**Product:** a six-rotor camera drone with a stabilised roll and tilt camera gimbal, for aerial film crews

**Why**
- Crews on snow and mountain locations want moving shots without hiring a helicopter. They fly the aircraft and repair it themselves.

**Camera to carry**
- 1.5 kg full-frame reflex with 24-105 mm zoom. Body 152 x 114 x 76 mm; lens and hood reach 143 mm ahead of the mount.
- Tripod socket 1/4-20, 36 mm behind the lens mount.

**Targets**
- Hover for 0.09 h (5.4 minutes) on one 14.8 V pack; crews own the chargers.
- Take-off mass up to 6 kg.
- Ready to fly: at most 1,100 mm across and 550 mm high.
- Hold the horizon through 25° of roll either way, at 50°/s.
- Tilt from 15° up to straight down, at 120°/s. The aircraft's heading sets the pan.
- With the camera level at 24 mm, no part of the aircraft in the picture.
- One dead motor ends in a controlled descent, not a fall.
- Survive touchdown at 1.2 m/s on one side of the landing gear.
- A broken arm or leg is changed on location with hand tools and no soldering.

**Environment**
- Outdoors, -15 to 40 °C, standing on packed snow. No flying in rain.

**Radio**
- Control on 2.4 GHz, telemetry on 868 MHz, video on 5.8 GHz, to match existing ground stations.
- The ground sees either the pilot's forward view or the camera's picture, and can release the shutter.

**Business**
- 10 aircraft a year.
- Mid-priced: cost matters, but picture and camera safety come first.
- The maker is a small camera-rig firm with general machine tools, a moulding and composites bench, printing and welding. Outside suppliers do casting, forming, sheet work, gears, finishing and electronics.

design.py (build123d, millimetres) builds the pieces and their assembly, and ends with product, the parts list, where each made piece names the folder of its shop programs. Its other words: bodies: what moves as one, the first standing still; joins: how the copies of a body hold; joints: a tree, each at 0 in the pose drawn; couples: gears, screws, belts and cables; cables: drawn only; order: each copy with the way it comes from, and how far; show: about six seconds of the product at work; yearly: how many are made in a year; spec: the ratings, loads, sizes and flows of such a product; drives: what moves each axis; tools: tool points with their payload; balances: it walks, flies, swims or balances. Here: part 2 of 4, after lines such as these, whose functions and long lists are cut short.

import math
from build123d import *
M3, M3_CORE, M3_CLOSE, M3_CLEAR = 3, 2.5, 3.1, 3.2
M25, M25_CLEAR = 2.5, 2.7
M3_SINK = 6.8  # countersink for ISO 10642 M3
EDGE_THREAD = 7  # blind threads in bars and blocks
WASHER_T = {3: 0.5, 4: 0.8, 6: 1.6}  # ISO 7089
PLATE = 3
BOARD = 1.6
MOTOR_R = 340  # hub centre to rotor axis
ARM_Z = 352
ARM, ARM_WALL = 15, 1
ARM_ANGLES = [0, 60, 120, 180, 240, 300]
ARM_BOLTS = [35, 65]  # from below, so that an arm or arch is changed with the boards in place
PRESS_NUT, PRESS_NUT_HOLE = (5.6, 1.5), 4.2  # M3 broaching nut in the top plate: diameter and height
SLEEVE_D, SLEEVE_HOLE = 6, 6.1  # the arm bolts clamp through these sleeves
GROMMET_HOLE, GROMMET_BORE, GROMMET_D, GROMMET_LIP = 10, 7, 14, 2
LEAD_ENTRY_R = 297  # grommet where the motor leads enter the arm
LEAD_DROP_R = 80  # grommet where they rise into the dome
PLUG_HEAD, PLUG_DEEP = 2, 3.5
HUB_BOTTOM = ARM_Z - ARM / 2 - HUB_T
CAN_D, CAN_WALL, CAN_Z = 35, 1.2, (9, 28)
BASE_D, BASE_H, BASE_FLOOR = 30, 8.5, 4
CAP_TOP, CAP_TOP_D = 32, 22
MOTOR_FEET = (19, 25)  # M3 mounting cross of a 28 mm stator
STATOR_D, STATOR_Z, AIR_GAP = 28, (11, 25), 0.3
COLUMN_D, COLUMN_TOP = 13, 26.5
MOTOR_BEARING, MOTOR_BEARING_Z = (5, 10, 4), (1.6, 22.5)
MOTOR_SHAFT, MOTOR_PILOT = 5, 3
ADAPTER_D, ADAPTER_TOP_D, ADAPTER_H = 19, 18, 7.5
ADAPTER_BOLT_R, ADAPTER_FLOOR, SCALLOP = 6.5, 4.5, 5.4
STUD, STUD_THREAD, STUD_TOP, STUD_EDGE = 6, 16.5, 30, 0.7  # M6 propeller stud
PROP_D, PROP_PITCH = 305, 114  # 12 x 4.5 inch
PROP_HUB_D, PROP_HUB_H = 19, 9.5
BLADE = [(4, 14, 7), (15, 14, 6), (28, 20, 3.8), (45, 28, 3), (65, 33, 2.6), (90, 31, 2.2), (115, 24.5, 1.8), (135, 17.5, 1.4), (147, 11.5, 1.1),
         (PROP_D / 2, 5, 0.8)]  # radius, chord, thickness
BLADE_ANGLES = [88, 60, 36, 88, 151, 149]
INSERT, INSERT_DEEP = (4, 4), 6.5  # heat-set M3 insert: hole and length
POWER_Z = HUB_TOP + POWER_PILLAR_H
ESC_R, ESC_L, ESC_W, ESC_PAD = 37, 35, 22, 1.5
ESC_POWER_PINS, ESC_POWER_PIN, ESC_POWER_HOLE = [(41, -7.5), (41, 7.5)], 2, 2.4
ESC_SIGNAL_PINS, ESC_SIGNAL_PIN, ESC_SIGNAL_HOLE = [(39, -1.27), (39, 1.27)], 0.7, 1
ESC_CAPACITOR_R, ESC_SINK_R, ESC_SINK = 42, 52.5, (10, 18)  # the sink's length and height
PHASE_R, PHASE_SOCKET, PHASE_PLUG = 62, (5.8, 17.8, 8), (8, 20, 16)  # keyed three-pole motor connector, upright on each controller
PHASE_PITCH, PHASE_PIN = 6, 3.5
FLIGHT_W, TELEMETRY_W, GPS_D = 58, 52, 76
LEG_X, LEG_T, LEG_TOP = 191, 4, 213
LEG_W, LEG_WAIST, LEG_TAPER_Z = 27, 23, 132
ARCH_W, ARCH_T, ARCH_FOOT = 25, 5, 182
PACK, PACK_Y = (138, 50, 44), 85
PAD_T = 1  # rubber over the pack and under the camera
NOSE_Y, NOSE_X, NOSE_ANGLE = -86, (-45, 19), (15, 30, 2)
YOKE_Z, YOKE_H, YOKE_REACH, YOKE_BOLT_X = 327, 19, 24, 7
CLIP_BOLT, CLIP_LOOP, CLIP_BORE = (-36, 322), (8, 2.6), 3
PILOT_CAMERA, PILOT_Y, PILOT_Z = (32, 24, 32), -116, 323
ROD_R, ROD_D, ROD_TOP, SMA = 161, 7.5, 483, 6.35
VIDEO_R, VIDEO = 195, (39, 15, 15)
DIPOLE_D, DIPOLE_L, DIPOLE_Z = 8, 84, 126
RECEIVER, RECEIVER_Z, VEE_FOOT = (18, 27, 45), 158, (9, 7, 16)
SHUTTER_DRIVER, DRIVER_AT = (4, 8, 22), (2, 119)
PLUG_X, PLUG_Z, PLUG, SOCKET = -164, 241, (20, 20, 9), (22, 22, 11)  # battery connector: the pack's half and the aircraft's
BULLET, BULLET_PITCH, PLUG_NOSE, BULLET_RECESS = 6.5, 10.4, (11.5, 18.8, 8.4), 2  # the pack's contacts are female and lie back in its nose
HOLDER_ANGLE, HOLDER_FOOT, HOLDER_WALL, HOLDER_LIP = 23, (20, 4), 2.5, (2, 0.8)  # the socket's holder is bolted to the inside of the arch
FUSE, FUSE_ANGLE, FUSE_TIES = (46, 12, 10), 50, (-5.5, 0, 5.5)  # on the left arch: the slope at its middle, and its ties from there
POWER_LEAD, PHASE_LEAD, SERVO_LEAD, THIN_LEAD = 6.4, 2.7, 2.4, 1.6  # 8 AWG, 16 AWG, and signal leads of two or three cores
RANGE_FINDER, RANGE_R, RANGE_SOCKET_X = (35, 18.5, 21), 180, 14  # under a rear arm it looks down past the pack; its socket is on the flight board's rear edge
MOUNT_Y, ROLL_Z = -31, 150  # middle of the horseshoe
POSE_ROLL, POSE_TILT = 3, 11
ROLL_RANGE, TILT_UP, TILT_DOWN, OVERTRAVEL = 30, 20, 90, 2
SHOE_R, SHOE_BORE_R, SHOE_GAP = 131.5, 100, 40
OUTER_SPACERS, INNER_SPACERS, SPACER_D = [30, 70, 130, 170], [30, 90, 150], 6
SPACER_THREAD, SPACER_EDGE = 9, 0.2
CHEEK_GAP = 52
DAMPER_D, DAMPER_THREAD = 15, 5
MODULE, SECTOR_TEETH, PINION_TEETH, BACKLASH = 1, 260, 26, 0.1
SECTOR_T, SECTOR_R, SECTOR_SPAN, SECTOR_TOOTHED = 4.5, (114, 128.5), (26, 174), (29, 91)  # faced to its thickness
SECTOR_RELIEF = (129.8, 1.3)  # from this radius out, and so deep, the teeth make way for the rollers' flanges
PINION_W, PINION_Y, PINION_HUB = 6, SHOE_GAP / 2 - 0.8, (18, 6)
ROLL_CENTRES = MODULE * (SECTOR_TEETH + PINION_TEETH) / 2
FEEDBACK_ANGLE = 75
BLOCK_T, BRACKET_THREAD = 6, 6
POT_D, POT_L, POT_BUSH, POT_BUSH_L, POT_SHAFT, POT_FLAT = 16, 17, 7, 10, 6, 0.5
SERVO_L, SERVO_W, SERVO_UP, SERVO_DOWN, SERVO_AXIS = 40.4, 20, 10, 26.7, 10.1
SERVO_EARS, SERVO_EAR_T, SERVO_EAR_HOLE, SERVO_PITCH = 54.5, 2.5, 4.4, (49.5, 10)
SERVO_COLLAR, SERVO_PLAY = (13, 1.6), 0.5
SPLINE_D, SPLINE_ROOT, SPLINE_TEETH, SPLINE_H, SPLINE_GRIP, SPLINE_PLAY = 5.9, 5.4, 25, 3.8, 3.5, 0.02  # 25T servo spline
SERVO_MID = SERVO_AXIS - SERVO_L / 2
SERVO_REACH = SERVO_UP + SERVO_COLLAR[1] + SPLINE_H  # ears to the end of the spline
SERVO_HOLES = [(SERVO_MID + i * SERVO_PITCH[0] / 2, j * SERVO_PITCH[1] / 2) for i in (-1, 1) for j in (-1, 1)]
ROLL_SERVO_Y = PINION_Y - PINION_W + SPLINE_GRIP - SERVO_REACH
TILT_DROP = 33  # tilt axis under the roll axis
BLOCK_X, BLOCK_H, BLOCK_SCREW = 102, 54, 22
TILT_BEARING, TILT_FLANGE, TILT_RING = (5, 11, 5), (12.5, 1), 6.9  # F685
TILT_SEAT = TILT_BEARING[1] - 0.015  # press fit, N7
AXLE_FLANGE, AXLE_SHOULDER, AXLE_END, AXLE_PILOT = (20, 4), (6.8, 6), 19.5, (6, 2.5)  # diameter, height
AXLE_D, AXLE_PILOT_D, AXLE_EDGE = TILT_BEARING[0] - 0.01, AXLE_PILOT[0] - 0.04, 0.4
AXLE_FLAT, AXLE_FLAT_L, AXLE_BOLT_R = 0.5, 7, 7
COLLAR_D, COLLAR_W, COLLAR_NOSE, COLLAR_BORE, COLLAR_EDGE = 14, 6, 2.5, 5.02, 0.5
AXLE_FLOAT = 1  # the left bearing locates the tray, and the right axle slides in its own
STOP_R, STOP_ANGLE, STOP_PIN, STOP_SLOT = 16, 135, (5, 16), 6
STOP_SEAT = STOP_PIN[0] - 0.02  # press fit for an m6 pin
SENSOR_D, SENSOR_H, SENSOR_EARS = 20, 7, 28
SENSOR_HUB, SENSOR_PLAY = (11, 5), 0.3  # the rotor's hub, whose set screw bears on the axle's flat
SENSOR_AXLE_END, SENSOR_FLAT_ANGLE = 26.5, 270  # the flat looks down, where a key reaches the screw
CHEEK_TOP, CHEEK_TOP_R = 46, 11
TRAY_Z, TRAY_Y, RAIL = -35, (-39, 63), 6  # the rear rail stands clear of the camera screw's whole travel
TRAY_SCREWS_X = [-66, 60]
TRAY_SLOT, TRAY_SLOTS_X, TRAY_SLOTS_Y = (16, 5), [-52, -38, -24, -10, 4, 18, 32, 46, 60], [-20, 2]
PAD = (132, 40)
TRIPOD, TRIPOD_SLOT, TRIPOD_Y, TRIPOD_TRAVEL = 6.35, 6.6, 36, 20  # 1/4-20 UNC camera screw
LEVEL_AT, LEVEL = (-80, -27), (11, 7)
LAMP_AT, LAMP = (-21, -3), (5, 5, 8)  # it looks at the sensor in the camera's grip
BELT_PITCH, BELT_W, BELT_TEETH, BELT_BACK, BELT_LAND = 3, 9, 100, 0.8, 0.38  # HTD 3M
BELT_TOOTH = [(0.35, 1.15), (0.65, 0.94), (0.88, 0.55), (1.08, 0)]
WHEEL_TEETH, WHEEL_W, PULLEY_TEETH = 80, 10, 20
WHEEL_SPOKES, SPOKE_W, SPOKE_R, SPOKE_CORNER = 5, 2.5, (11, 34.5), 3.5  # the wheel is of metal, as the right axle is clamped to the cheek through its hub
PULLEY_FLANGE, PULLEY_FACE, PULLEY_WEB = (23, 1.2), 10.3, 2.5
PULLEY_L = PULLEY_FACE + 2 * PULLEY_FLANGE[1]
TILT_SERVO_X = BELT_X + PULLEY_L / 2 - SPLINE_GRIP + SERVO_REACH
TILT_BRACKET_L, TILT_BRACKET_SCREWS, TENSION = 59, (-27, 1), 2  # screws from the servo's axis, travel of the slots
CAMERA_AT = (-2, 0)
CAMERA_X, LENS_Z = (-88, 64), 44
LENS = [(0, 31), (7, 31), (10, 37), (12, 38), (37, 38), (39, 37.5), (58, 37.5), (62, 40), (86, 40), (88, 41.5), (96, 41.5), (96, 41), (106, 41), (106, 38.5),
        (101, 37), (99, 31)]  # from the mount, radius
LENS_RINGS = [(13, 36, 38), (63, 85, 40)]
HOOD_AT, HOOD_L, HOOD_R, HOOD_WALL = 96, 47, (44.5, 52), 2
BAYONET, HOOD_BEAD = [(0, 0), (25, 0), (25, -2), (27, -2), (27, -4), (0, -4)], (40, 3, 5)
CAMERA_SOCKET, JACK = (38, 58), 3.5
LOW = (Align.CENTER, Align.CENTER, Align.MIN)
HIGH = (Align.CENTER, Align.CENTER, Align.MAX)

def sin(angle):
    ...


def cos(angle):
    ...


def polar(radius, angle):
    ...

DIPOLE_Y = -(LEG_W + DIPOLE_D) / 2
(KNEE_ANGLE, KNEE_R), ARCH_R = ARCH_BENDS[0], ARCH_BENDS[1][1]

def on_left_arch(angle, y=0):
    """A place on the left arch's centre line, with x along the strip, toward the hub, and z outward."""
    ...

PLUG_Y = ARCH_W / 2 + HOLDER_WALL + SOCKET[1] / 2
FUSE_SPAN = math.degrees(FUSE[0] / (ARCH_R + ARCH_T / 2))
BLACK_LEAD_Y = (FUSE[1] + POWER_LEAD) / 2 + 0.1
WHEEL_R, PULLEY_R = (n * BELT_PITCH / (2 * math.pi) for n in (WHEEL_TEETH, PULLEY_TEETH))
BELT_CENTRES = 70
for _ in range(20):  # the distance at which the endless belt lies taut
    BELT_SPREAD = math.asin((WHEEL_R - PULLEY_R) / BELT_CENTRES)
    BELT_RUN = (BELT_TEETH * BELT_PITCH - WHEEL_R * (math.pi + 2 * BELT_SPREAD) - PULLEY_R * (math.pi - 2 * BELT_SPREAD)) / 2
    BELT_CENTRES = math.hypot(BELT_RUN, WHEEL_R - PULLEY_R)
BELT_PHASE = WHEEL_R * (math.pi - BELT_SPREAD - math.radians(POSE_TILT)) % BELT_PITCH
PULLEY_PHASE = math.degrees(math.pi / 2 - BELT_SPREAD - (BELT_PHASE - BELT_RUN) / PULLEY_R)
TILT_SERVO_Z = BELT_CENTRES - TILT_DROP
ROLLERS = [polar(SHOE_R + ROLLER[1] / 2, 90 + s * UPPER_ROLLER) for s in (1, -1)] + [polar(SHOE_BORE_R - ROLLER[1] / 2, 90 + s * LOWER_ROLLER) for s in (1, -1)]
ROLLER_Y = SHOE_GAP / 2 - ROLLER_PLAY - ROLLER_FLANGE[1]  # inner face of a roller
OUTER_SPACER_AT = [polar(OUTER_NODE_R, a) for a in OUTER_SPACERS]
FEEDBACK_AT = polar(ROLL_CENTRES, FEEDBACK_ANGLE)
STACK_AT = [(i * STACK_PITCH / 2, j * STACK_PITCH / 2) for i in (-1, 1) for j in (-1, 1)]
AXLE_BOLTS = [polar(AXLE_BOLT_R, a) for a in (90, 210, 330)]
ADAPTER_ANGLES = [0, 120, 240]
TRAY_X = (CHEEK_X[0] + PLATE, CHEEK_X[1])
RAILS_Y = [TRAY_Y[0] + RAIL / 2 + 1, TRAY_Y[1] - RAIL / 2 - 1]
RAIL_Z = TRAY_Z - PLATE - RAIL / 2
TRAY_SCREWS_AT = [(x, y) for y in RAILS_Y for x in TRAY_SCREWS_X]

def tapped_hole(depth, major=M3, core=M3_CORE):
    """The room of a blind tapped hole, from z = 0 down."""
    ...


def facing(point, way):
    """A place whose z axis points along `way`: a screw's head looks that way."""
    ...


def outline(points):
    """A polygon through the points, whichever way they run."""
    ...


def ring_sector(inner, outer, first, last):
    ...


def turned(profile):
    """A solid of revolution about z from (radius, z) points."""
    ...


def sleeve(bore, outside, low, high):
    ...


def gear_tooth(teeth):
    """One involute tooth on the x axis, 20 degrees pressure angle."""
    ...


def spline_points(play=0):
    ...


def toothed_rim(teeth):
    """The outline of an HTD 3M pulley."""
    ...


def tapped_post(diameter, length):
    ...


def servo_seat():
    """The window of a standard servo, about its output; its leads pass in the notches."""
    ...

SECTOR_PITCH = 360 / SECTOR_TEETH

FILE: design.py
def make_roll_sector(blank=False):
    first, last = SECTOR_TOOTHED
    with BuildPart() as sector:
        with BuildSketch():
            add(ring_sector(*SECTOR_R, *SECTOR_SPAN))
            add(ring_sector(SECTOR_R[0], MODULE * (SECTOR_TEETH / 2 + (1 if blank else -1.25)), (first - 0.5) * SECTOR_PITCH, (last + 0.5) * SECTOR_PITCH))
            if not blank:
                with PolarLocations(0, last - first + 1, first * SECTOR_PITCH, (last - first) * SECTOR_PITCH, endpoint=True):
                    add(gear_tooth(SECTOR_TEETH))
        extrude(amount=SECTOR_T, dir=(0, 0, 1))
        add(sleeve(2 * SECTOR_RELIEF[0], 2 * ROLL_CENTRES, 0, SECTOR_RELIEF[1]), mode=Mode.SUBTRACT)
        with Locations(*OUTER_SPACER_AT):
            Hole(M3_CLOSE / 2)
    return sector.part


def make_inner_spacer():
    return tapped_post(SPACER_D, SHOE_GAP)


def make_outer_spacer():
    return tapped_post(SPACER_D, SHOE_GAP - SECTOR_T)


SENSOR_SCREWS = [(s * SENSOR_EARS / 2, 0) for s in (-1, 1)]
BLOCK_EDGE_HOLES = [((s * SHOE_GAP / 2, k * BLOCK_SCREW, BLOCK_T / 2), (s, 0, 0)) for s in (-1, 1) for k in (-1, 1)]
STOP_AT = polar(STOP_R, STOP_ANGLE)


def make_end_block(pin=False):
    with BuildPart() as block:
        with BuildSketch():
            RectangleRounded(SHOE_GAP, BLOCK_H, 1)
            with Locations((0, -BLOCK_H / 2), (0, BLOCK_H / 2)):  # forks between the screws
                RectangleRounded(SHOE_GAP - 24, BLOCK_H - 26, 6, mode=Mode.SUBTRACT)
        extrude(amount=BLOCK_T)
        Hole(TILT_SEAT / 2)
        with Locations(*([STOP_AT] if pin else SENSOR_SCREWS)):
            Hole((STOP_SEAT if pin else M3) / 2)
        with Locations(*[facing(*hole) for hole in BLOCK_EDGE_HOLES]):
            add(tapped_hole(EDGE_THREAD), mode=Mode.SUBTRACT)
    return block.part


def make_stop_block():
    return make_end_block(pin=True)


TILT_BRACKET_HOLES = [((x, s * SHOE_GAP / 2, BLOCK_T / 2), (0, s, 0)) for x in TILT_BRACKET_SCREWS for s in (-1, 1)]


def make_tilt_servo_bracket():
    with BuildPart() as bracket:
        with BuildSketch() as shape:
            with Locations((SERVO_MID, 0)):
                Rectangle(TILT_BRACKET_L, SERVO_W + 8)
            with Locations(*[(x, 0) for x in TILT_BRACKET_SCREWS]):
                Rectangle(9, SHOE_GAP)
            fillet(shape.vertices(), 2)
            add(servo_seat(), mode=Mode.SUBTRACT)
        extrude(amount=BLOCK_T)
        with Locations(*SERVO_HOLES):
            Hole(M3 / 2)
        with Locations(*[facing(*hole) for hole in TILT_BRACKET_HOLES]):
            add(tapped_hole(BRACKET_THREAD), mode=Mode.SUBTRACT)
    return bracket.part


# ================================================================ tray
def make_tray_cheek():
    foot = RAIL_Z - RAIL / 2 - 2
    with BuildPart() as cheek:
        with BuildSketch() as shape:
            add(outline([(TRAY_Y[0] - 1, foot), (TRAY_Y[1] + 1, foot), (TRAY_Y[1] + 1, TRAY_Z + 4), (CHEEK_TOP_R, CHEEK_TOP), (4 - CHEEK_TOP_R, CHEEK_TOP),
                         (TRAY_Y[0] - 1, TRAY_Z)]))
            fillet(shape.vertices().filter_by(lambda v: v.Y > foot + 1), CHEEK_TOP_R)
            fillet(shape.vertices().filter_by(lambda v: v.Y < foot + 0.1), 3)
            SlotArc(CenterArc((0, 0), STOP_R, STOP_ANGLE - TILT_DOWN, TILT_DOWN + TILT_UP, mode=Mode.PRIVATE), STOP_SLOT, mode=Mode.SUBTRACT)
        extrude(amount=PLATE)
        Hole(AXLE_PILOT[0] / 2)
        with Locations(*AXLE_BOLTS, LAMP_AT, *[(y, RAIL_Z) for y in RAILS_Y]):
            Hole(M3_CLEAR / 2)
    return cheek.part


TRIPOD_AT = (CAMERA_AT[0], CAMERA_AT[1] + TRIPOD_Y)


def make_camera_tray():
    with BuildPart() as tray:
        with BuildSketch():
            with Locations((sum(TRAY_X) / 2, sum(TRAY_Y) / 2)):
                RectangleRounded(TRAY_X[1] - TRAY_X[0] - 0.6, TRAY_Y[1] - TRAY_Y[0], 2)
            with Locations(*[(x, y) for x in TRAY_SLOTS_X for y in TRAY_SLOTS_Y]):
                SlotOverall(*TRAY_SLOT, rotation=90, mode=Mode.SUBTRACT)
            with Locations(TRIPOD_AT):  # the camera slides here until it balances
                SlotCenterToCenter(TRIPOD_TRAVEL, TRIPOD_SLOT, rotation=90, mode=Mode.SUBTRACT)
        extrude(amount=PLATE)
        with Locations(*[(x, y, PLATE) for x, y in TRAY_SCREWS_AT]):
            CounterSinkHole(M3_CLEAR / 2, M3_SINK / 2, counter_sink_angle=90)
    return tray.part


RAIL_HOLES = [((x, 0, 0), (s, 0, 0)) for x, s in zip(TRAY_X, (-1, 1))]


def make_tray_rail():
    with BuildPart() as rail:
        with BuildSketch(Plane.YZ.offset(TRAY_X[0])):
            Rectangle(RAIL, RAIL)
        extrude(amount=TRAY_X[1] - TRAY_X[0])
        with Locations(*[facing(*hole) for hole in RAIL_HOLES]):
            add(tapped_hole(EDGE_THREAD), mode=Mode.SUBTRACT)
        with Locations(*[(x, 0) for x in TRAY_SCREWS_X]):
            Hole(M3 / 2)
    return rail.part


def make_camera_pad():
    with BuildPart() as pad:
        with BuildSketch():
            with Locations((-10, -2)):
                RectangleRounded(*PAD, 4)
            SlotCenterToCenter(TRIPOD_TRAVEL, TRIPOD_SLOT + 1, rotation=90, mode=Mode.SUBTRACT)
        extrude(amount=PAD_T)
    return pad.part


def make_stub_axle(end=AXLE_END, flat_angle=0):
    flange, shoulder, pilot, r = AXLE_FLANGE, AXLE_SHOULDER, AXLE_PILOT_D / 2, AXLE_D / 2
    with BuildPart() as axle:
        add(turned([(0, -AXLE_PILOT[1]), (pilot - AXLE_EDGE, -AXLE_PILOT[1]), (pilot, AXLE_EDGE - AXLE_PILOT[1]), (pilot, 0), (flange[0] / 2, 0),
                    (flange[0] / 2, flange[1]), (shoulder[0] / 2, flange[1]),
                    (shoulder[0] / 2, shoulder[1]), (r, shoulder[1]), (r, end - AXLE_EDGE), (r - AXLE_EDGE, end), (0, end)]))
        with Locations(Rot(0, 0, flat_angle) * Pos(r - AXLE_FLAT, 0, end)):
            Box(AXLE_D, AXLE_D, AXLE_FLAT_L, align=(Align.MIN, Align.CENTER, Align.MAX), mode=Mode.SUBTRACT)
        with Locations(*AXLE_BOLTS):
            Hole(M3 / 2)
    return axle.part


def make_sensor_axle():
    return make_stub_axle(SENSOR_AXLE_END, SENSOR_FLAT_ANGLE)


def make_axle_collar():
    with BuildPart() as collar:
        Cylinder(COLLAR_D / 2, COLLAR_W, align=LOW)
        chamfer(collar.edges().filter_by(GeomType.CIRCLE), COLLAR_EDGE)
        Cylinder(AXLE_SHOULDER[0] / 2, COLLAR_NOSE, align=HIGH)
        Hole(COLLAR_BORE / 2)
        with Locations(facing((0, 0, COLLAR_W / 2), (1, 0, 0))):
            Cylinder(M3 / 2, COLLAR_D, align=LOW, mode=Mode.SUBTRACT)
    return collar.part


def make_tilt_wheel():
    with BuildSketch() as windows:
        Circle(SPOKE_R[1])
        Circle(SPOKE_R[0], mode=Mode.SUBTRACT)
        with PolarLocations(sum(SPOKE_R) / 2, WHEEL_SPOKES):
            Rectangle(SPOKE_R[1], SPOKE_W, mode=Mode.SUBTRACT)
        fillet(windows.vertices(), SPOKE_CORNER)
    with BuildPart() as wheel:
        with BuildSketch():
            add(toothed_rim(WHEEL_TEETH))
            add(windows.sketch, mode=Mode.SUBTRACT)
        extrude(amount=WHEEL_W)
        Hole(AXLE_PILOT[0] / 2)
        with Locations(*AXLE_BOLTS):
            Hole(M3_CLEAR / 2)
    return wheel.part


# ================================================================ bought: fasteners
def hex_socket(across, top, depth):
    with BuildPart() as socket:
        with BuildSketch(Plane.XY.offset(top)):
            RegularPolygon(across / 2, 6, major_radius=False)
        extrude(amount=-depth)
    return socket.part


def shank(d, length, top=0):
    return [(d / 2, top), (d / 2, 0.12 * d - length), (0.38 * d, -length), (0, -length)]


def make_button_screw(d, length):
    """ISO 7380."""
    head, high, key = {3: (5.7, 1.65, 2), 4: (7.6, 2.2, 2.5)}[d]
    with BuildPart() as screw:
        with BuildSketch(Plane.XZ):
            with BuildLine():
                Polyline((head / 2, 0.15 * high), (head / 2, 0), *shank(d, length), (0, high), (0.25 * head, high))
                RadiusArc((0.25 * head, high), (head / 2, 0.15 * high), 0.5 * head)
            make_face()
        revolve(axis=Axis.Z)
        add(hex_socket(key, high, 0.65 * high), mode=Mode.SUBTRACT)
    return screw.part


def make_cap_screw(length):
    """ISO 4762 M2.5."""
    with BuildPart() as screw:
        add(turned([(0, M25), (2, M25), (2.25, M25 - 0.25), (2.25, 0), *shank(M25, length)]))
        add(hex_socket(2, M25, 1.3), mode=Mode.SUBTRACT)
    return screw.part


def make_countersunk_screw(length):
    """ISO 10642 M3."""
    with BuildPart() as screw:
        add(turned([(0, 0), (3.36, 0), *shank(M3, length, -1.86)]))
        add(hex_socket(2, 0, 1.1), mode=Mode.SUBTRACT)
    return screw.part


def make_set_screw(length):
    """ISO 4026 M3."""
    with BuildPart() as screw:
        add(turned([(0, 0), *shank(M3, length)]))
        add(hex_socket(1.5, 0, 1.5), mode=Mode.SUBTRACT)
    return screw.part


def hexagon(across, low, high, bore):
    with BuildPart() as body:
        Cylinder(0.59 * across, high - low, align=LOW)
        chamfer(body.edges().filter_by(GeomType.CIRCLE), 0.08 * across)
        with BuildSketch():
            RegularPolygon(across / 2, 6, major_radius=False)
        extrude(amount=high - low, mode=Mode.INTERSECT)
        if bore:
            Hole(bore / 2)
    return Pos(0, 0, low) * body.part


def make_lock_nut(d):
    """ISO 10511."""
    across, flats, high = {3: (5.5, 2.4, 4), 4: (7, 3.2, 5), 6: (10, 5.2, 7)}[d]
    with BuildPart() as nut:
        add(hexagon(across, 0, flats, d))
        add(turned([(d / 2, flats), (0.47 * across, flats), (0.4 * across, high), (d / 2, high)]))
    return nut.part


def make_washer(d):
    """ISO 7089."""
    return sleeve(*{3: (3.2, 7), 4: (4.3, 9), 6: (6.4, 12)}[d], 0, WASHER_T[d])


def make_pillar(length):
    with BuildPart() as pillar:
        add(hexagon(5.5, 0, length, M3))
    return pillar.part


def make_stud_pillar(length, stud):
    with BuildPart() as pillar:
        add(hexagon(5.5, 0, length, 0))
        Cylinder(M3 / 2, stud, align=LOW, mode=Mode.SUBTRACT)
        with Locations((0, 0, length)):
            Cylinder(M3 / 2, stud, align=LOW)
    return pillar.part


def make_press_nut():
    """Its knurled shank, under z = 0, is drawn as it has cut into the plate."""
    across, high = PRESS_NUT
    shank_r = PRESS_NUT_HOLE / 2 + 0.04
    return turned([(M3 / 2, -high), (shank_r, -high), (shank_r, 0), (across / 2, 0), (across / 2, high), (M3 / 2, high)])


def make_arm_sleeve():
    with BuildPart() as spacer:
        Cylinder(SLEEVE_D / 2, ARM - ARM_WALL, align=LOW)
        chamfer(spacer.edges().filter_by(GeomType.CIRCLE), SPACER_EDGE)
        Hole(M3_CLEAR / 2)
    return spacer.part


def make_grommet():
    """The outer face of the arm's wall lies on z = 0; the inner lip is pressed to the tube's width."""
    with BuildPart() as grommet:
        with Locations((0, 0, GROMMET_LIP / 2), (0, 0, -ARM_WALL - GROMMET_LIP / 2)):
            Cylinder(GROMMET_D / 2, GROMMET_LIP)
        fillet(grommet.edges().filter_by(GeomType.CIRCLE), 0.4 * GROMMET_LIP)
        Cylinder(GROMMET_HOLE / 2, ARM_WALL, align=HIGH)
        with Locations((0, ARM / 2, 0), (0, -ARM / 2, 0)):
            Box(GROMMET_D, 2 * ARM_WALL, ARM, align=HIGH, mode=Mode.SUBTRACT)
        Hole(GROMMET_BORE / 2)
    return grommet.part


def make_insert():
    return sleeve(M3, INSERT[0], -INSERT[1], 0)


def make_stop_pin():
    with BuildPart() as pin:
        Cylinder(STOP_PIN[0] / 2 + 0.004, STOP_PIN[1], align=LOW)
        chamfer(pin.edges().filter_by(GeomType.CIRCLE), 0.4)
    return pin.part


def make_band(across, high, width, thick, corner=0.3, head=False):
    """A cable tie, tape or strap drawn round a bundle that runs along x."""
    with BuildPart() as band:
        with BuildSketch(Plane.YZ):
            RectangleRounded(across + 2 * thick, high + 2 * thick, corner + thick)
            RectangleRounded(across, high, corner, mode=Mode.SUBTRACT) if corner > 1 else Rectangle(across, high, mode=Mode.SUBTRACT)
        extrude(amount=width / 2, both=True)
        if head:
            with Locations((0, across / 2 + thick + 1.5, 0)):
                Box(width + 2, 3.5, 4.5)
    return band.part


def make_antenna_tie():
    """A cable tie round the leg and the dipole in front of it."""
    with BuildSketch() as bundle:
        Rectangle(LEG_T, LEG_W)
        add(outline([(-LEG_T / 2, LEG_W / 2), (-DIPOLE_D / 2, DIPOLE_Y), (DIPOLE_D / 2, DIPOLE_Y), (LEG_T / 2, LEG_W / 2)]))
        with Locations((0, DIPOLE_Y)):
            Circle(DIPOLE_D / 2)
    with BuildPart() as tie:
        with BuildSketch():
            add(bundle.sketch)
            offset(amount=1)
            add(bundle.sketch, mode=Mode.SUBTRACT)
            with Locations((0, LEG_W / 2 + 2.5)):
                Rectangle(4.5, 3.5)
        extrude(amount=2.5)
    return tie.part


def make_fuse_tie():
    """A cable tie round the left arch, the fuse and the black lead beside it; the strip runs along x."""
    top, lead = ARCH_T / 2, POWER_LEAD / 2
    bundle = outline([(-ARCH_W / 2, -top), (ARCH_W / 2, -top), (BLACK_LEAD_Y + lead, top + 1.5 * lead), (BLACK_LEAD_Y + lead / 2, top + 2.1 * lead),
                      (FUSE[1] / 2, top + FUSE[2]), (-FUSE[1] / 2, top + FUSE[2]), (-ARCH_W / 2, top)])
    with BuildPart() as tie:
        with BuildSketch(Plane.YZ):
            add(bundle)
            offset(amount=1)
            add(bundle, mode=Mode.SUBTRACT)
            with Locations((0, -top - 2.5)):
                Rectangle(4.5, 3.5)
        extrude(amount=1.25, both=True)
    return tie.part


def make_arm_plug():
    """Its ribs are 0.5 oversize, and are drawn as the tube bends them."""
    inside = ARM - 2 * ARM_WALL + 0.09
    with BuildPart() as plug:
        Box(ARM, ARM, PLUG_HEAD, align=LOW)
        fillet(plug.faces().sort_by(Axis.Z)[-1].edges(), 0.6)
        Box(inside - 2, inside - 2, PLUG_DEEP, align=HIGH)
        with Locations((0, 0, -PLUG_DEEP / 3), (0, 0, 0.5 - PLUG_DEEP)):
            Box(inside, inside, 1)
        Box(inside - 4, inside - 4, PLUG_DEEP, align=HIGH, mode=Mode.SUBTRACT)
    return plug.part


def make_cable_clip():
    """A nylon P-clip; its tab lies on z = 0 round the screw, and its loop runs along y."""
    with BuildPart() as clip:
        with BuildSketch(Plane.XZ):
            with Locations((2, 1)):
                Rectangle(12, 2)
            with Locations(CLIP_LOOP):
                Circle(CLIP_LOOP[1] - 0.05)
                Circle(CLIP_BORE / 2, mode=Mode.SUBTRACT)
        extrude(amount=4, both=True)
        Hole(M3_CLEAR / 2)
    return clip.part


def make_damper(diameter, high, thread, stud=0):
    """A rubber bobbin with a tapped steel plate or a stud at each end."""
    with BuildPart() as damper:
        with BuildSketch(Plane.XZ):
            with BuildLine():
                Polyline((diameter / 2, 1.5), (diameter / 2, 0), (0, 0), (0, high), (diameter / 2, high), (diameter / 2, high - 1.5))
                ThreePointArc((diameter / 2, high - 1.5), (0.44 * diameter, high / 2), (diameter / 2, 1.5))
            make_face()
        revolve(axis=Axis.Z)
        with Locations((0, 0, high), facing((0, 0, 0), (0, 0, -1))):
            if stud:
                Cylinder(thread / 2, stud, align=LOW)
            else:
                Cylinder(thread / 2, DAMPER_THREAD, align=HIGH, mode=Mode.SUBTRACT)
    return damper.part


# ================================================================ bought: motor and propeller
MOTOR_HOLES = [(s * MOTOR_FEET[0] / 2, 0) for s in (-1, 1)] + [(0, s * MOTOR_FEET[1] / 2) for s in (-1, 1)]
VENT, VENT_Z = (11, 3.4), 3.4


def make_motor_base():
    with BuildPart() as base:
        add(turned([(0, 0), (BASE_D / 2, 0), (CAN_D / 2 - 0.3, BASE_H), (CAN_D / 2 - 1.8, BASE_H), (BASE_D / 2 - 0.6, BASE_FLOOR), (COLUMN_D / 2, BASE_FLOOR),
                    (COLUMN_D / 2, COLUMN_TOP), (0, COLUMN_TOP)]))
        for angle in (45, 135, 225, 315):  # vents; the leads leave by one
            with BuildSketch(Plane(origin=(*polar(9, angle), VENT_Z), x_dir=(*polar(1, angle + 90), 0), z_dir=(*polar(1, angle), 0))):
                SlotOverall(*VENT)
            extrude(amount=CAN_D / 2, mode=Mode.SUBTRACT)
        Hole(MOTOR_BEARING[1] / 2 - 1)
        add(sleeve(0, MOTOR_BEARING[1], 0, MOTOR_BEARING_Z[0] + MOTOR_BEARING[2]), mode=Mode.SUBTRACT)
        add(sleeve(0, MOTOR_BEARING[1], MOTOR_BEARING_Z[1], COLUMN_TOP), mode=Mode.SUBTRACT)
        with Locations(*MOTOR_HOLES):
            Cylinder(M3 / 2, BASE_FLOOR + 0.5, align=LOW, mode=Mode.SUBTRACT)
    return base.part


def make_motor_stator():
    low, high = STATOR_Z
    with BuildPart() as stator:
        add(sleeve(COLUMN_D, STATOR_D, low, high))
        add(sleeve(COLUMN_D + 2, STATOR_D - 2, low - 4, high + 2))  # the coils stand out at both ends
        with PolarLocations(STATOR_D / 2, 12):
            Box(STATOR_D - COLUMN_D - 3, 1.2, 3 * high, mode=Mode.SUBTRACT)
    return stator.part


def make_motor_bearing():
    return sleeve(*MOTOR_BEARING[:2], 0, MOTOR_BEARING[2])


def make_motor_can():
    with BuildPart() as can:
        add(sleeve(CAN_D - 2 * CAN_WALL, CAN_D, *CAN_Z))
        with BuildSketch(Plane.XY.offset(STATOR_Z[0])):  # fourteen magnets
            with PolarLocations(0, 14):
                add(ring_sector(STATOR_D / 2 + AIR_GAP, CAN_D / 2 - CAN_WALL / 2, -10, 10))
        extrude(amount=STATOR_Z[1] - STATOR_Z[0], dir=(0, 0, 1))
    return can.part


def make_motor_cap():
    inside, top = CAN_D / 2 - CAN_WALL, CAN_Z[1]
    with BuildPart() as cap:
        add(turned([(MOTOR_SHAFT / 2, top - 0.5), (inside - 1.5, top - 0.5), (inside - 1.5, top - 2), (inside, top - 2), (inside, top), (CAN_D / 2, top),
                    (CAN_D / 2 - 0.6, top + 1), (CAP_TOP_D / 2, CAP_TOP), (MOTOR_SHAFT / 2, CAP_TOP)]))
        with PolarLocations(CAP_TOP_D / 2 + 1.5, 6, 30):
            Hole(1.9)
        with PolarLocations(ADAPTER_BOLT_R, len(ADAPTER_ANGLES)):
            Hole(M25 / 2)
    return cap.part


def make_motor_shaft():
    """The shaft with the circlip under its lower bearing."""
    r, clip = MOTOR_SHAFT / 2, MOTOR_BEARING_Z[0] - 0.1
    return turned([(0, 0.1), (r, 0.1), (r, clip - 0.7), (4, clip - 0.7), (4, clip), (r - 0.02, clip), (r - 0.02, COLUMN_TOP + 0.5), (r, COLUMN_TOP + 0.5),
                   (r, CAP_TOP), (r - 0.01, CAP_TOP),
                   (r - 0.01, CAP_TOP + MOTOR_PILOT - 0.4), (r - 0.4, CAP_TOP + MOTOR_PILOT), (0, CAP_TOP + MOTOR_PILOT)])


def make_propeller(hand=1):
    """Turns anticlockwise seen from above for hand = 1."""
    with BuildPart() as blade:
        for radius, chord, thick in BLADE:
            twist = math.degrees(math.atan(PROP_PITCH / (2 * math.pi * radius))) if radius > 20 else 1.8 * radius
            camber = 0.035 * chord if radius > 20 else 0
            with BuildSketch(Plane.YZ.offset(radius)):
                with BuildLine():
                    points = [(chord * (cos(a) / 2 - 0.04), camber * sin(a) ** 2 + thick / 2 * sin(a) * (1 + 0.3 * cos(a))) for a in range(0, 360, 30)]
                    Spline(*[(hand * (u * cos(twist) - v * sin(twist)), PROP_HUB_H / 2 + u * sin(twist) + v * cos(twist)) for u, v in points], periodic=True)
                make_face()
        loft()
    with BuildPart() as propeller:
        Cylinder(PROP_HUB_D / 2, PROP_HUB_H, align=LOW)
        fillet(propeller.edges().filter_by(GeomType.CIRCLE), 0.5)
        with PolarLocations(0, 2):
            add(blade.part)
        Hole(STUD / 2 + 0.03)
        with Locations((0, 0, 0)):
            Cone(STUD / 2 + 0.6, STUD / 2, 0.6, align=LOW, mode=Mode.SUBTRACT)
    return propeller.part


# ================================================================ bought: mount
def make_inner_ring(bearing, ring):
    return sleeve(bearing[0], ring, 0, bearing[2])


def make_flanged_ring(bearing, flange, ring):
    """The outer ring of a flanged ball bearing, with the flange on z = 0."""
    r, inside = bearing[1] / 2, ring / 2 + 0.25
    return turned([(inside, 0.3), (r - 1, 0.3), (r - 1, 0), (flange[0] / 2, 0), (flange[0] / 2, flange[1]), (r, flange[1]), (r, bearing[2]), (r - 1, bearing[2]),
                   (r - 1, bearing[2] - 0.3), (inside, bearing[2] - 0.3),
                   (inside, bearing[2] / 2 + 0.6), (ring / 2 + 0.03, bearing[2] / 2 + 0.6), (ring / 2 + 0.03, bearing[2] / 2 - 0.6), (inside, bearing[2] / 2 - 0.6)])


def make_servo_case():
    with BuildPart() as case:
        with Locations((SERVO_MID, 0, (SERVO_UP - SERVO_DOWN) / 2)):
            Box(SERVO_L, SERVO_W, SERVO_UP + SERVO_DOWN)
        fillet(case.edges().filter_by(Axis.Z), 1)
        for z in (5, -18):  # seams of the three-part case
            with BuildSketch(Plane.XY.offset(z)):
                with Locations((SERVO_MID, 0)):
                    Rectangle(SERVO_L + 1, SERVO_W + 1)
                    RectangleRounded(SERVO_L - 0.5, SERVO_W - 0.5, 0.8, mode=Mode.SUBTRACT)
            extrude(amount=0.25, mode=Mode.SUBTRACT)
        with BuildSketch():
            with Locations((SERVO_MID, 0)):
                RectangleRounded(SERVO_EARS, SERVO_W, 1.6)
            with Locations(*SERVO_HOLES):
                Circle(SERVO_EAR_HOLE / 2, mode=Mode.SUBTRACT)
        extrude(amount=SERVO_EAR_T)
        with BuildSketch(Plane.XY.offset(SERVO_UP)):
            Circle(SERVO_COLLAR[0] / 2)
            with Locations((-8, 0)):
                Circle(5)
        extrude(amount=SERVO_COLLAR[1])
        with Locations((0, 0, SERVO_UP + SERVO_COLLAR[1])):
            Hole(SPLINE_D / 2 + 0.05, 4)
    return case.part


def make_servo_output():
    with BuildPart() as output:
        with Locations((0, 0, SERVO_REACH - SPLINE_H)):
            Cylinder(SPLINE_D / 2, 4, align=HIGH)
        with BuildSketch(Plane.XY.offset(SERVO_REACH)):
            add(outline(spline_points()))
        extrude(amount=-SPLINE_H)
        with Locations((0, 0, SERVO_REACH)):
            Hole(M3 / 2, 5)
    return output.part


def make_servo_pulley():
    """Its bore looks at the servo, to -z, and the end of the spline lies on z = 0."""
    with BuildPart() as pulley:
        with BuildSketch(Plane.XY.offset(PULLEY_FLANGE[1] - SPLINE_GRIP)):
            add(toothed_rim(PULLEY_TEETH))
        extrude(amount=PULLEY_FACE)
        with Locations((0, 0, -SPLINE_GRIP), (0, 0, PULLEY_L - PULLEY_FLANGE[1] - SPLINE_GRIP)):
            Cylinder(PULLEY_FLANGE[0] / 2, PULLEY_FLANGE[1], align=LOW)
        with BuildSketch():
            add(outline(spline_points(SPLINE_PLAY)))
        extrude(amount=-SPLINE_GRIP, mode=Mode.SUBTRACT)
        with Locations((0, 0, PULLEY_L - SPLINE_GRIP)):
            CounterBoreHole(M3_CLEAR / 2, 3.5, PULLEY_L - SPLINE_GRIP - PULLEY_WEB)
    return pulley.part


def belt_point(s, out):
    """The point s along the belt, clockwise from where it leaves the wheel, and `out` outside its pitch line."""
    a, s = BELT_SPREAD, s % (BELT_TEETH * BELT_PITCH)
    if s < BELT_RUN:
        return (WHEEL_R + out) * math.sin(a) + s * math.cos(a), (WHEEL_R + out) * math.cos(a) - s * math.sin(a)
    s -= BELT_RUN
    if s < PULLEY_R * (math.pi - 2 * a):
        t = math.pi / 2 - a - s / PULLEY_R
        return BELT_CENTRES + (PULLEY_R + out) * math.cos(t), (PULLEY_R + out) * math.sin(t)
    s -= PULLEY_R * (math.pi - 2 * a)
    if s < BELT_RUN:
        return BELT_CENTRES + (PULLEY_R + out) * math.sin(a) - s * math.cos(a), -(PULLEY_R + out) * math.cos(a) - s * math.sin(a)
    t = a - math.pi / 2 - (s - BELT_RUN) / WHEEL_R
    return (WHEEL_R + out) * math.cos(t), (WHEEL_R + out) * math.sin(t)

def make_belt():
    tooth = [(-u, depth) for u, depth in BELT_TOOTH[::-1]] + BELT_TOOTH
    leaves, lands = belt_point(0, BELT_BACK), belt_point(BELT_RUN, BELT_BACK)
    with BuildPart() as belt:
        with BuildSketch():
            with BuildLine():
                Line(leaves, lands)
                ThreePointArc(lands, (BELT_CENTRES + PULLEY_R + BELT_BACK, 0), (lands[0], -lands[1]))
                Line((lands[0], -lands[1]), (leaves[0], -leaves[1]))
                ThreePointArc((leaves[0], -leaves[1]), (-WHEEL_R - BELT_BACK, 0), leaves)
            make_face()
            add(outline([belt_point(BELT_PHASE + k * BELT_PITCH + u, -BELT_LAND - depth) for k in range(BELT_TEETH) for u, depth in tooth]), mode=Mode.SUBTRACT)
        extrude(amount=BELT_W / 2, both=True)
    return belt.part


def make_roll_potentiometer():
    """Its shoulder lies on z = 0, and the bush points to +z."""
    with BuildPart() as body:
        Cylinder(POT_D / 2, POT_L, align=HIGH)
        fillet(body.edges().sort_by(Axis.Z)[0], 0.8)
        Cylinder(POT_BUSH / 2, POT_BUSH_L, align=LOW)
        with Locations(*[(0, -POT_D / 2, z) for z in (-4, -8.5, -13)]):  # solder lugs
            Box(2, 5, 0.5)
        Cylinder(POT_SHAFT / 2 + 0.03, POT_BUSH_L, align=LOW, mode=Mode.SUBTRACT)
    return body.part


POT_SHAFT_L = PINION_Y - ROLL_SERVO_Y + BLOCK_T


def make_roll_potentiometer_shaft():
    with BuildPart() as shaft:
        Cylinder(POT_SHAFT / 2 - 0.015, POT_SHAFT_L, align=LOW)
        chamfer(shaft.edges().sort_by(Axis.Z)[-1], 0.4)
        with Locations((POT_SHAFT / 2 - POT_FLAT, 0, POT_SHAFT_L)):
            Box(POT_SHAFT, POT_SHAFT, PINION_W + PINION_HUB[1], align=(Align.MIN, Align.CENTER, Align.MAX), mode=Mode.SUBTRACT)
    return shaft.part


def make_panel_nut(bore, across):
    with BuildPart() as nut:
        add(hexagon(across, 0, 2.5, bore))
    return nut.part


def make_tilt_potentiometer():
    with BuildPart() as body:
        Cylinder(SENSOR_D / 2, SENSOR_H, align=LOW)
        fillet(body.edges().sort_by(Axis.Z)[-1], 0.8)
        with BuildSketch():
            SlotCenterToCenter(SENSOR_EARS, 7)
        extrude(amount=2)
        with Locations((0, SENSOR_D / 2, SENSOR_H / 2)):  # terminals
            Box(8, 4, 3)
        Hole(3.55)
        add(sleeve(0, 9.1, 0.8, SENSOR_H - 0.8), mode=Mode.SUBTRACT)
        with Locations(*SENSOR_SCREWS):
            Hole(M3_CLEAR / 2)
    return body.part


SENSOR_SCREW_Z = SENSOR_H + SENSOR_PLAY + SENSOR_HUB[1] / 2


def make_tilt_potentiometer_rotor():
    bore, low, high, hub = AXLE_D / 2 + 0.015, 0.8 + SENSOR_PLAY, SENSOR_H - 0.8 - SENSOR_PLAY, SENSOR_H + SENSOR_PLAY
    with BuildPart() as rotor:
        add(turned([(bore, low), (4.5, low), (4.5, high), (3.5, high), (3.5, hub), (SENSOR_HUB[0] / 2, hub), (SENSOR_HUB[0] / 2, hub + SENSOR_HUB[1]),
                    (bore, hub + SENSOR_HUB[1])]))
        with Locations(facing((0, 0, SENSOR_SCREW_Z), (1, 0, 0))):
            Cylinder(M3 / 2, SENSOR_HUB[0], align=LOW, mode=Mode.SUBTRACT)
    return rotor.part


def make_shutter_lamp():
    """An infrared lamp that works the camera's remote sensor."""
    with BuildPart() as lamp:
        Box(*LAMP)
        with Locations((0, 0, LAMP[2] / 2)):
            Sphere(1.5)
    return lamp.part


def make_shutter_driver():
    return block(SHUTTER_DRIVER, 1)


def make_level():
    with BuildPart() as level:
        Cylinder(LEVEL[0] / 2, LEVEL[1], align=LOW)
        fillet(level.edges().sort_by(Axis.Z)[-1], 1.5)
    return level.part


TRIPOD_L = PLATE + PAD_T + 5


def make_camera_screw():
    with BuildPart() as screw:
        Cylinder(9, 5, align=LOW)
        with PolarLocations(9.4, 18):
            Hole(0.9)
        with Locations((0, 0, 5)):
            Box(1.6, 12, 3, mode=Mode.SUBTRACT)
        add(turned([(0, 0), *shank(TRIPOD, TRIPOD_L)]))
    return screw.part


# ================================================================ bought: reflex camera
def lofted(rows):
    """A solid through level rounded rectangles (z, x0, x1, y0, y1, corner)."""
    with BuildPart() as body:
        for z, x0, x1, y0, y1, corner in rows:
            with BuildSketch(Plane.XY.offset(z)):
                with Locations(((x0 + x1) / 2, (y0 + y1) / 2)):
                    RectangleRounded(x1 - x0, y1 - y0, corner)
        loft()
    return body.part


def make_camera_body():
    """The origin lies on the base, under the middle of the lens mount."""
    left, right = CAMERA_X
    with BuildPart() as body:
        with BuildSketch(Plane.XZ.offset(-60)) as front:
            add(outline([(left, 0), (right, 0), (right, 84), (30, 93), (-34, 93), (left, 84)]))
            fillet(front.vertices().filter_by(lambda v: v.Y > 1), 14)
            fillet(front.vertices().filter_by(lambda v: v.Y < 0.1), 6)
        extrude(amount=46)
        fillet(body.faces().filter_by(Plane.XZ).edges(), 5)
        add(lofted([(1, left + 2, -52, -8, 40, 13), (22, left + 0.5, -51, -11, 40, 14), (44, left + 0.5, -52, -10, 40, 14), (66, left + 1, -50, -11, 40, 14),
                    (86, left + 8, -47, 8, 40, 12)]))  # grip
        add(lofted([(3, -30, 30, 2, 30, 8), (44, -40, 40, 2, 30, 8), (86, -30, 30, 2, 30, 8)]))  # mirror box
        add(lofted([(79, -34, 34, -2, 58, 9), (90, -31, 31, -5, 59, 9), (100, -24, 24, 0, 59, 8), (110, -13, 13, 18, 57, 6)]))  # prism
        with Locations(facing((0, 4, LENS_Z), (0, -1, 0))):
            Cylinder(33, 4, align=LOW)
        with Locations((0, 42, 109)):  # hot shoe
            Box(20, 19, 4.5, align=LOW)
        with Locations((0, 44, 111.5)):
            Box(13, 19, 3, align=LOW, mode=Mode.SUBTRACT)
        with Locations((46, 38, 84)):  # mode dial
            Cylinder(11, 13, align=LOW)
        with Locations(facing((-69, 2, 78), (-0.1, -0.6, 0.8))):  # shutter button
            Cylinder(5, 9)
        with Locations(facing((-68, 14, 80), (0, 1, 0))):  # main dial
            Cylinder(9, 4)
        with Locations(Pos(-56, 41, 89.5) * Rot(0, -9.5, 0)):  # top display
            Box(36, 20, 1.6)
        with Locations(facing((45, 15, 42), (0, -1, 0))):  # lens release
            Cylinder(5, 5, align=LOW)
        with BuildSketch(Plane.XZ.offset(-55)):  # eyecup
            with Locations((0, 93)):
                RectangleRounded(38, 24, 7)
        extrude(amount=-10)
        with BuildSketch(Plane.XZ.offset(-59)):  # screen and rear wheel
            with Locations((8, 40)):
                RectangleRounded(68, 54, 3)
            with Locations((-50, 34)):
                Circle(15)
        extrude(amount=-3)
        with Locations(facing((0, 0, LENS_Z), (0, -1, 0))):
            add(turned(BAYONET), mode=Mode.SUBTRACT)
        with Locations(facing((right, *CAMERA_SOCKET), (1, 0, 0))):
            Hole(JACK / 2, 10)
        with Locations(facing((0, TRIPOD_Y, 0), (0, 0, -1))):
            Hole(TRIPOD / 2, 6.5)
    return body.part


def make_lens():
    with BuildPart() as lens:
        add(turned([(0, 0), *[(r, z) for z, r in LENS], (0, LENS[-1][0])]))
        add(turned(BAYONET))
        add(sleeve(2 * HOOD_BEAD[0], 2 * HOOD_R[0], HOOD_AT + HOOD_BEAD[1], HOOD_AT + HOOD_BEAD[2]), mode=Mode.SUBTRACT)
        for low, high, radius in LENS_RINGS:  # ribbed zoom and focus rings
            with BuildSketch(Plane.XY.offset(low)):
                add(outline([polar(radius + (1.2 if k % 4 < 2 else 0.3), 360 * k / 192) for k in range(192)]))
            extrude(amount=high - low)
        with Locations((0, 37, 48)):  # distance window
            Box(20, 2.4, 9)
    return lens.part


def make_lens_glass():
    z, radius = LENS[-1]
    with BuildPart() as glass:
        with BuildSketch(Plane.XZ):
            with BuildLine():
                Polyline((0, z + 5), (0, z), (radius - 0.5, z))
                TangentArc((0, z + 5), (radius - 0.5, z), tangent=(1, 0))
            make_face()
        revolve(axis=Axis.Z)
    return glass.part


def make_lens_hood():
    near, far = HOOD_R
    with BuildPart() as hood:
        add(turned([(41, 0), (near, 0), (near + 1, 9), (far, HOOD_L), (far - HOOD_WALL, HOOD_L), (near + 1 - HOOD_WALL, 10), (41, 10)]))
        add(sleeve(2 * HOOD_BEAD[0], 2 * near - 2, *HOOD_BEAD[1:]))
        for z, wide, high in ((12, 58, 56), (HOOD_L + 3, 138, 102)):  # the field of view cuts the petals
            with BuildSketch(Plane.XY.offset(z)):
                RectangleRounded(wide, high, 10)
        loft(mode=Mode.SUBTRACT)
    return hood.part


def make_camera_plug():
    """An angled jack plug; its lead leaves to the rear, clear of the belt."""
    with BuildPart() as plug:
        Box(9, 14, 14, align=LOW)
        fillet(plug.edges().filter_by(Axis.Z), 2)
        Cylinder(JACK / 2 + 0.01, 9, align=HIGH)
    return plug.part


# ================================================================ bought: electrics
def block(size, corner):
    with BuildPart() as body:
        Box(*size)
        fillet(body.edges(), corner)
    return body.part


def keyed(across, length):
    """The section of a connector that goes in one way round only: one end is round and the other square."""
    with BuildSketch() as shape:
        SlotOverall(length, across, rotation=90)
        Rectangle(across, length / 2, align=(Align.CENTER, Align.MIN))
    return shape.sketch


def make_speed_controller():
    """Drawn in its place along x, on the top of the power board."""
    with BuildPart() as esc:
        with Locations((ESC_R + ESC_L / 2 + 4, 0)):  # insulating pad
            Box(ESC_L - 10, ESC_W - 2, ESC_PAD, align=LOW)
        with Locations((ESC_R + ESC_L / 2, 0, ESC_PAD)):
            Box(ESC_L, ESC_W, BOARD, align=LOW)
        with Locations((ESC_SINK_R, 0, ESC_PAD + BOARD)):  # six transistors
            with GridLocations(5.4, 6.6, 2, 3):
                Box(4.6, 5, 1, align=LOW)
        with BuildSketch(Plane.XY.offset(ESC_PAD + BOARD)):  # motor socket
            with Locations((PHASE_R, 0)):
                add(keyed(*PHASE_SOCKET[:2]))
                with GridLocations(0, PHASE_PITCH, 1, 3):
                    Circle(PHASE_PIN / 2, mode=Mode.SUBTRACT)
        extrude(amount=PHASE_SOCKET[2])
        for pins, size in ((ESC_POWER_PINS, ESC_POWER_PIN), (ESC_SIGNAL_PINS, ESC_SIGNAL_PIN)):
            with Locations(*[(x, y, -BOARD - 1) for x, y in pins]):
                Cylinder(size / 2, BOARD + 1 + ESC_PAD, align=LOW)
    return esc.part


def make_motor_plug():
    """Three split pins in a shroud; it seats on the top of the socket."""
    with BuildPart() as plug:
        with BuildSketch(Plane.XY.offset(1)):
            add(keyed(*PHASE_PLUG[:2]))
        extrude(amount=PHASE_PLUG[2] - 1)
        with BuildSketch():
            add(keyed(PHASE_SOCKET[0] + 0.2, PHASE_SOCKET[1] + 0.2))
        extrude(amount=PHASE_SOCKET[2], mode=Mode.SUBTRACT)
        with Locations((0, 0, PHASE_SOCKET[2])):
            with GridLocations(0, PHASE_PITCH, 1, 3):
                Cylinder(PHASE_PIN / 2 + 0.01, PHASE_SOCKET[2] - 2, align=HIGH)
    return plug.part


def make_controller_sink():
    length, high = ESC_SINK
    with BuildPart() as sink:
        with Locations((ESC_SINK_R, 0, ESC_PAD + BOARD + 1)):
            Box(length, ESC_W - 1, high, align=LOW)
        with Locations((ESC_SINK_R, 0, ESC_PAD + BOARD + 3)):
            with GridLocations(0, 4, 1, 5):
                Box(length, 3, high, align=LOW, mode=Mode.SUBTRACT)
    return sink.part


def make_controller_capacitor():
    with BuildPart() as can:
        with Locations((ESC_CAPACITOR_R, 0, ESC_PAD + BOARD)):
            Cylinder(5, 20, align=LOW)
        fillet(can.edges().sort_by(Axis.Z)[-1], 0.8)
    return can.part


def make_telemetry_board():
    with BuildPart() as board:
        with BuildSketch():
            RectangleRounded(TELEMETRY_W, TELEMETRY_W, 3)
        extrude(amount=BOARD)
        with Locations((0, 0, BOARD)):  # radio can, data socket and aerial socket
            Box(24, 30, 4, align=LOW)
            with Locations((TELEMETRY_W / 2 - 4, 9), (TELEMETRY_W / 2 - 4, -9)):
                Box(8, 9, 5, align=LOW)
        with Locations(*STACK_AT):
            Hole(M3_CLEAR / 2)
    return board.part


def make_gps_board():
    with BuildPart() as board:
        Cylinder(GPS_D / 2, BOARD, align=LOW)
        with Locations((0, 0, BOARD)):  # patch aerial
            Box(25, 25, 4, align=LOW)
        with Locations((4 - GPS_D / 2 + 2, 0, 0)):  # socket
            Box(8, 14, 5, align=HIGH)
        with Locations(*STACK_AT):
            Hole(M3_CLEAR / 2)
    return board.part


def make_battery():
    return block(PACK, 4)


def make_balancer_lead():
    """The five-core ribbon that hangs from the pack, and its plug."""
    with BuildPart() as lead:
        Box(1.3, 6.5, 30, align=HIGH)
        with Locations((4, 0, -32)):
            add(block((11, 15, 6), 0.5))
    return lead.part


BULLETS = [(s * BULLET_PITCH / 2, 0) for s in (-1, 1)]


def make_battery_socket():
    """The aircraft's half, which is dead when the pack is off: two pins, back in a shroud."""
    deep = PLUG_NOSE[0] + 0.5
    with BuildPart() as socket:
        with BuildSketch(Plane.YZ):
            RectangleRounded(*SOCKET[1:], 1.5)
        extrude(amount=-SOCKET[0])
        with BuildSketch(Plane.YZ):
            add(keyed(PLUG_NOSE[2] + 0.2, PLUG_NOSE[1] + 0.2), rotation=90)
        extrude(amount=-deep, mode=Mode.SUBTRACT)
        with BuildSketch(Plane.YZ.offset(-deep)):
            with Locations(*BULLETS):
                Circle(BULLET / 2)
        extrude(amount=deep - BULLET_RECESS)
    return socket.part


def make_battery_plug():
    """The pack's half, which is always live: two female contacts, each in its own insulated bore."""
    with BuildPart() as plug:
        with BuildSketch(Plane.YZ):
            RectangleRounded(*PLUG[1:], 1.5)
        extrude(amount=PLUG[0])
        with BuildSketch(Plane.YZ):
            add(keyed(PLUG_NOSE[2], PLUG_NOSE[1]), rotation=90)
            with Locations(*BULLETS):
                Circle(BULLET / 2, mode=Mode.SUBTRACT)
        extrude(amount=-PLUG_NOSE[0])
    return plug.part


REGULATOR = (46, 9, 14)


def make_main_fuse():
    """In its sleeve it follows the arch, whose centre line runs along x through the origin."""
    with BuildPart() as fuse:
        with BuildSketch(Plane(origin=(0, 0, -ARCH_R), x_dir=(0, 1, 0), z_dir=(cos(FUSE_SPAN / 2), 0, sin(FUSE_SPAN / 2)))):
            with Locations((0, ARCH_R + (ARCH_T + FUSE[2]) / 2)):
                RectangleRounded(*FUSE[1:], 1.5)
        revolve(axis=Axis((0, 0, -ARCH_R), (0, 1, 0)), revolution_arc=FUSE_SPAN)
    return fuse.part


def make_regulator():
    return block(REGULATOR, 3)


PILOT_PIVOT = (NOSE_Y - YOKE_REACH - PILOT_Y, YOKE_Z - PILOT_Z)


def make_pilot_camera():
    with BuildPart() as camera:
        add(block(PILOT_CAMERA, 1.5))
        with Locations(facing((0, -PILOT_CAMERA[1] / 2, 0), (0, -1, 0))):
            add(turned([(0, 0), (7.5, 0), (7.5, 5), (6, 5), (6, 9), (7, 9), (7, 15), (5.5, 15), (3, 13), (0, 13.5)]))
        with Locations(*[facing((s * PILOT_CAMERA[0] / 2, *PILOT_PIVOT), (s, 0, 0)) for s in (-1, 1)]):
            Hole(M3 / 2, 5)
    return camera.part


def make_video_transmitter():
    with BuildPart() as box:
        add(block(VIDEO, 2))
        with Locations((-VIDEO[0] / 2 - 5, 0, 0.5)):  # plug housing
            add(block((14, 11, 11), 2))
        with Locations(facing((VIDEO[0] / 2, 0, 0), (1, 0, 0))):  # SMA coupling
            add(turned([(0, 0), (4.5, 0), (4.5, 13), (3.2, 13), (3.2, 18), (4, 18), (4, 23), (0, 23)]))
    return box.part


def make_video_antenna():
    return turned([(0, 0), (1.5, 0), (1.5, 47), (DIPOLE_D / 2, 49), (DIPOLE_D / 2, DIPOLE_L - 4), (2.5, DIPOLE_L), (0, DIPOLE_L)])


def make_receiver():
    return block(RECEIVER, 1.5)


def make_receiver_antenna():
    with BuildPart() as antenna:
        with Locations((VEE_FOOT[0] / 2, 0, 0)):
            add(block(VEE_FOOT, 0.5))
        for lean, length in ((25, 44), (165, 56)):
            with Locations(Pos(7, 0, 0) * Rot(0, lean, 0)):
                Cylinder(2, length, align=LOW)
    return antenna.part


def make_antenna_socket():
    """A long SMA bulkhead; its collar lies on the top of the arm."""
    with BuildPart() as socket:
        add(hexagon(9, 0, 3, 0))
        add(sleeve(0, SMA, -ARM - 5, 9))
    return socket.part


def make_rod_antenna():
    high = ROD_TOP - ARM_Z - ARM / 2
    with BuildPart() as rod:
        add(turned([(SMA / 2, 3), (4.7, 3), (4.7, 20), (ROD_D / 2, 30), (ROD_D / 2, high), (0, high), (0, 9.5), (SMA / 2, 9.5)]))
        fillet(rod.edges().sort_by(Axis.Z)[-1], 1.5)
    return rod.part


def make_range_finder():
    """It looks to +z through two lenses."""
    with BuildPart() as finder:
        add(block(RANGE_FINDER, 1.5))
        with Locations(*[(s * 8.5, 0, RANGE_FINDER[2] / 2) for s in (-1, 1)]):
            Cylinder(6.5, 1)
    return finder.part


def make_light_strip(span):
    length = span[1] - span[0]
    with BuildPart() as strip:
        Box(length, 8, 0.6, align=LOW)
        with GridLocations(15, 0, int(length // 15), 1):
            Box(3.5, 2.8, 2, align=LOW)
    return strip.part


# ================================================================ places
X, Y, Z = Vector(1, 0, 0), Vector(0, 1, 0), Vector(0, 0, 1)
FRONTAL, SIDEWAYS, OVER = Rot(90, 0, 0), Location(Plane.YZ), Rot(180, 0, 0)  # a plate's face looks forward, to +x, down
ARMS = [Rot(0, 0, a) * Pos(0, 0, ARM_Z) for a in ARM_ANGLES]
MOTORS = [arm * Pos(MOTOR_R, 0, ARM / 2) for arm in ARMS]
BELLS = [motor * Rot(0, 0, blade - a) for motor, blade, a in zip(MOTORS, BLADE_ANGLES, ARM_ANGLES)]
PROP_Z = CAP_TOP + ADAPTER_H
SIDES = [Rot(0, 0, 0), Rot(0, 0, 180)]
ESCS = [Rot(0, 0, a) * Pos(0, 0, POWER_Z + BOARD) for a in ARM_ANGLES]
MOUNT = Pos(0, MOUNT_Y, ROLL_Z)
ROLL = MOUNT * Rot(0, -POSE_ROLL, 0)
PIVOT = ROLL * Pos(0, 0, -TILT_DROP)
TILT = PIVOT * Rot(POSE_TILT, 0, 0)
CAMERA = TILT * Pos(*CAMERA_AT, TRAY_Z + PAD_T)
OPTIC = CAMERA * Pos(0, 0, LENS_Z) * FRONTAL
ROLLER_PLACES = [MOUNT * facing((x, s * ROLLER_Y, z), (0, s, 0)) for s in (-1, 1) for x, z in ROLLERS]
ROLL_SERVO = MOUNT * Pos(0, ROLL_SERVO_Y, ROLL_CENTRES) * FRONTAL * OVER
ROLL_POT = MOUNT * Pos(FEEDBACK_AT[0], ROLL_SERVO_Y - BLOCK_T, FEEDBACK_AT[1]) * FRONTAL * OVER
ROLL_PINION, FEEDBACK_PINION = [
    MOUNT * Pos(ROLL_CENTRES * cos(a), PINION_Y, ROLL_CENTRES * sin(a)) * FRONTAL * Rot(0, 0,
        (a + 180 + (a - POSE_ROLL) * SECTOR_TEETH / PINION_TEETH + 180 / PINION_TEETH) % (360 / PINION_TEETH))
    for a in (90, FEEDBACK_ANGLE)]
TILT_SERVO = ROLL * Location(Plane(origin=(TILT_SERVO_X, 0, TILT_SERVO_Z), x_dir=Z, z_dir=-X))
TILT_OUTPUT = TILT_SERVO * Rot(0, 0, -PULLEY_PHASE)
AXLE_X = BLOCK_X - TILT_FLANGE[1] - AXLE_SHOULDER[1]
AXLES = [TILT * Pos(AXLE_X - AXLE_FLOAT, 0, 0) * SIDEWAYS, TILT * Rot(0, 0, 180) * Pos(AXLE_X, 0, 0) * SIDEWAYS]
TILT_BEARINGS = [PIVOT * facing((s * (BLOCK_X - TILT_FLANGE[1]), 0, 0), (s, 0, 0)) for s in (1, -1)]
COLLAR = AXLES[1] * Pos(0, 0, AXLE_SHOULDER[1] + TILT_BEARING[2] + COLLAR_NOSE)
TILT_POT = PIVOT * Pos(BLOCK_X + BLOCK_T, 0, 0) * SIDEWAYS
TILT_ROTOR = AXLES[0] * Pos(0, 0, BLOCK_X + BLOCK_T + AXLE_FLOAT - AXLE_X) * Rot(0, 0, SENSOR_FLAT_ANGLE)
SHOE_FACE = SHOE_GAP / 2 + PLATE
SIGNAL_TIE_ANGLES = [7, 47]  # slope of the right arch where the signal leads are tied to it
GROMMETS = [arm * place for arm in ARMS for place in (Pos(LEAD_ENTRY_R, ARM / 2, 0) * Rot(-90, 0, 0), Pos(LEAD_DROP_R, 0, ARM / 2))]
MAIN_FUSE = on_left_arch(FUSE_ANGLE)
BATTERY_PLUG = Pos(PLUG_X, PLUG_Y, PLUG_Z)
HOLDER_BOLT = on_left_arch(HOLDER_ANGLE)
HOLDER_WASHER = HOLDER_BOLT * Pos(0, 0, -ARCH_T / 2 - HOLDER_FOOT[1]) * OVER
MOTOR_PLUGS = [esc * Pos(PHASE_R, 0, ESC_PAD + BOARD) for esc in ESCS]
DRIVER = Pos(LEG_X + LEG_T + SHUTTER_DRIVER[0] / 2, *DRIVER_AT)
ARM_BOLT_PLACES = [Pos(*polar(r, a), HUB_BOTTOM) * OVER for a in ARM_ANGLES if a % 180 for r in ARM_BOLTS]
ARCH_BOLT_PLACES = [side * Pos(r, 0, HUB_BOTTOM - ARCH_T) * OVER for side in SIDES for r in ARM_BOLTS]
REGULATOR_AT = Pos(-6, MOUNT_Y - CHEEK_GAP / 2 - PLATE - REGULATOR[1] / 2, 301) * Rot(0, 15, 0)
VIDEO_AT = ARMS[3] * Pos(VIDEO_R, 0, (ARM + VIDEO[2]) / 2)
DIPOLE_AT = (-LEG_X - LEG_T / 2, DIPOLE_Y, DIPOLE_Z)
VEE_AT = (LEG_X + LEG_T, -8.5, 82)
CLIP_AT = Location(Plane(origin=(CLIP_BOLT[0], NOSE_Y + NOSE_ANGLE[2], CLIP_BOLT[1]), x_dir=X, z_dir=Y))
SHUTTER_LAMP = TILT * Pos(TRAY_X[0] + LAMP[2] / 2, *LAMP_AT) * SIDEWAYS
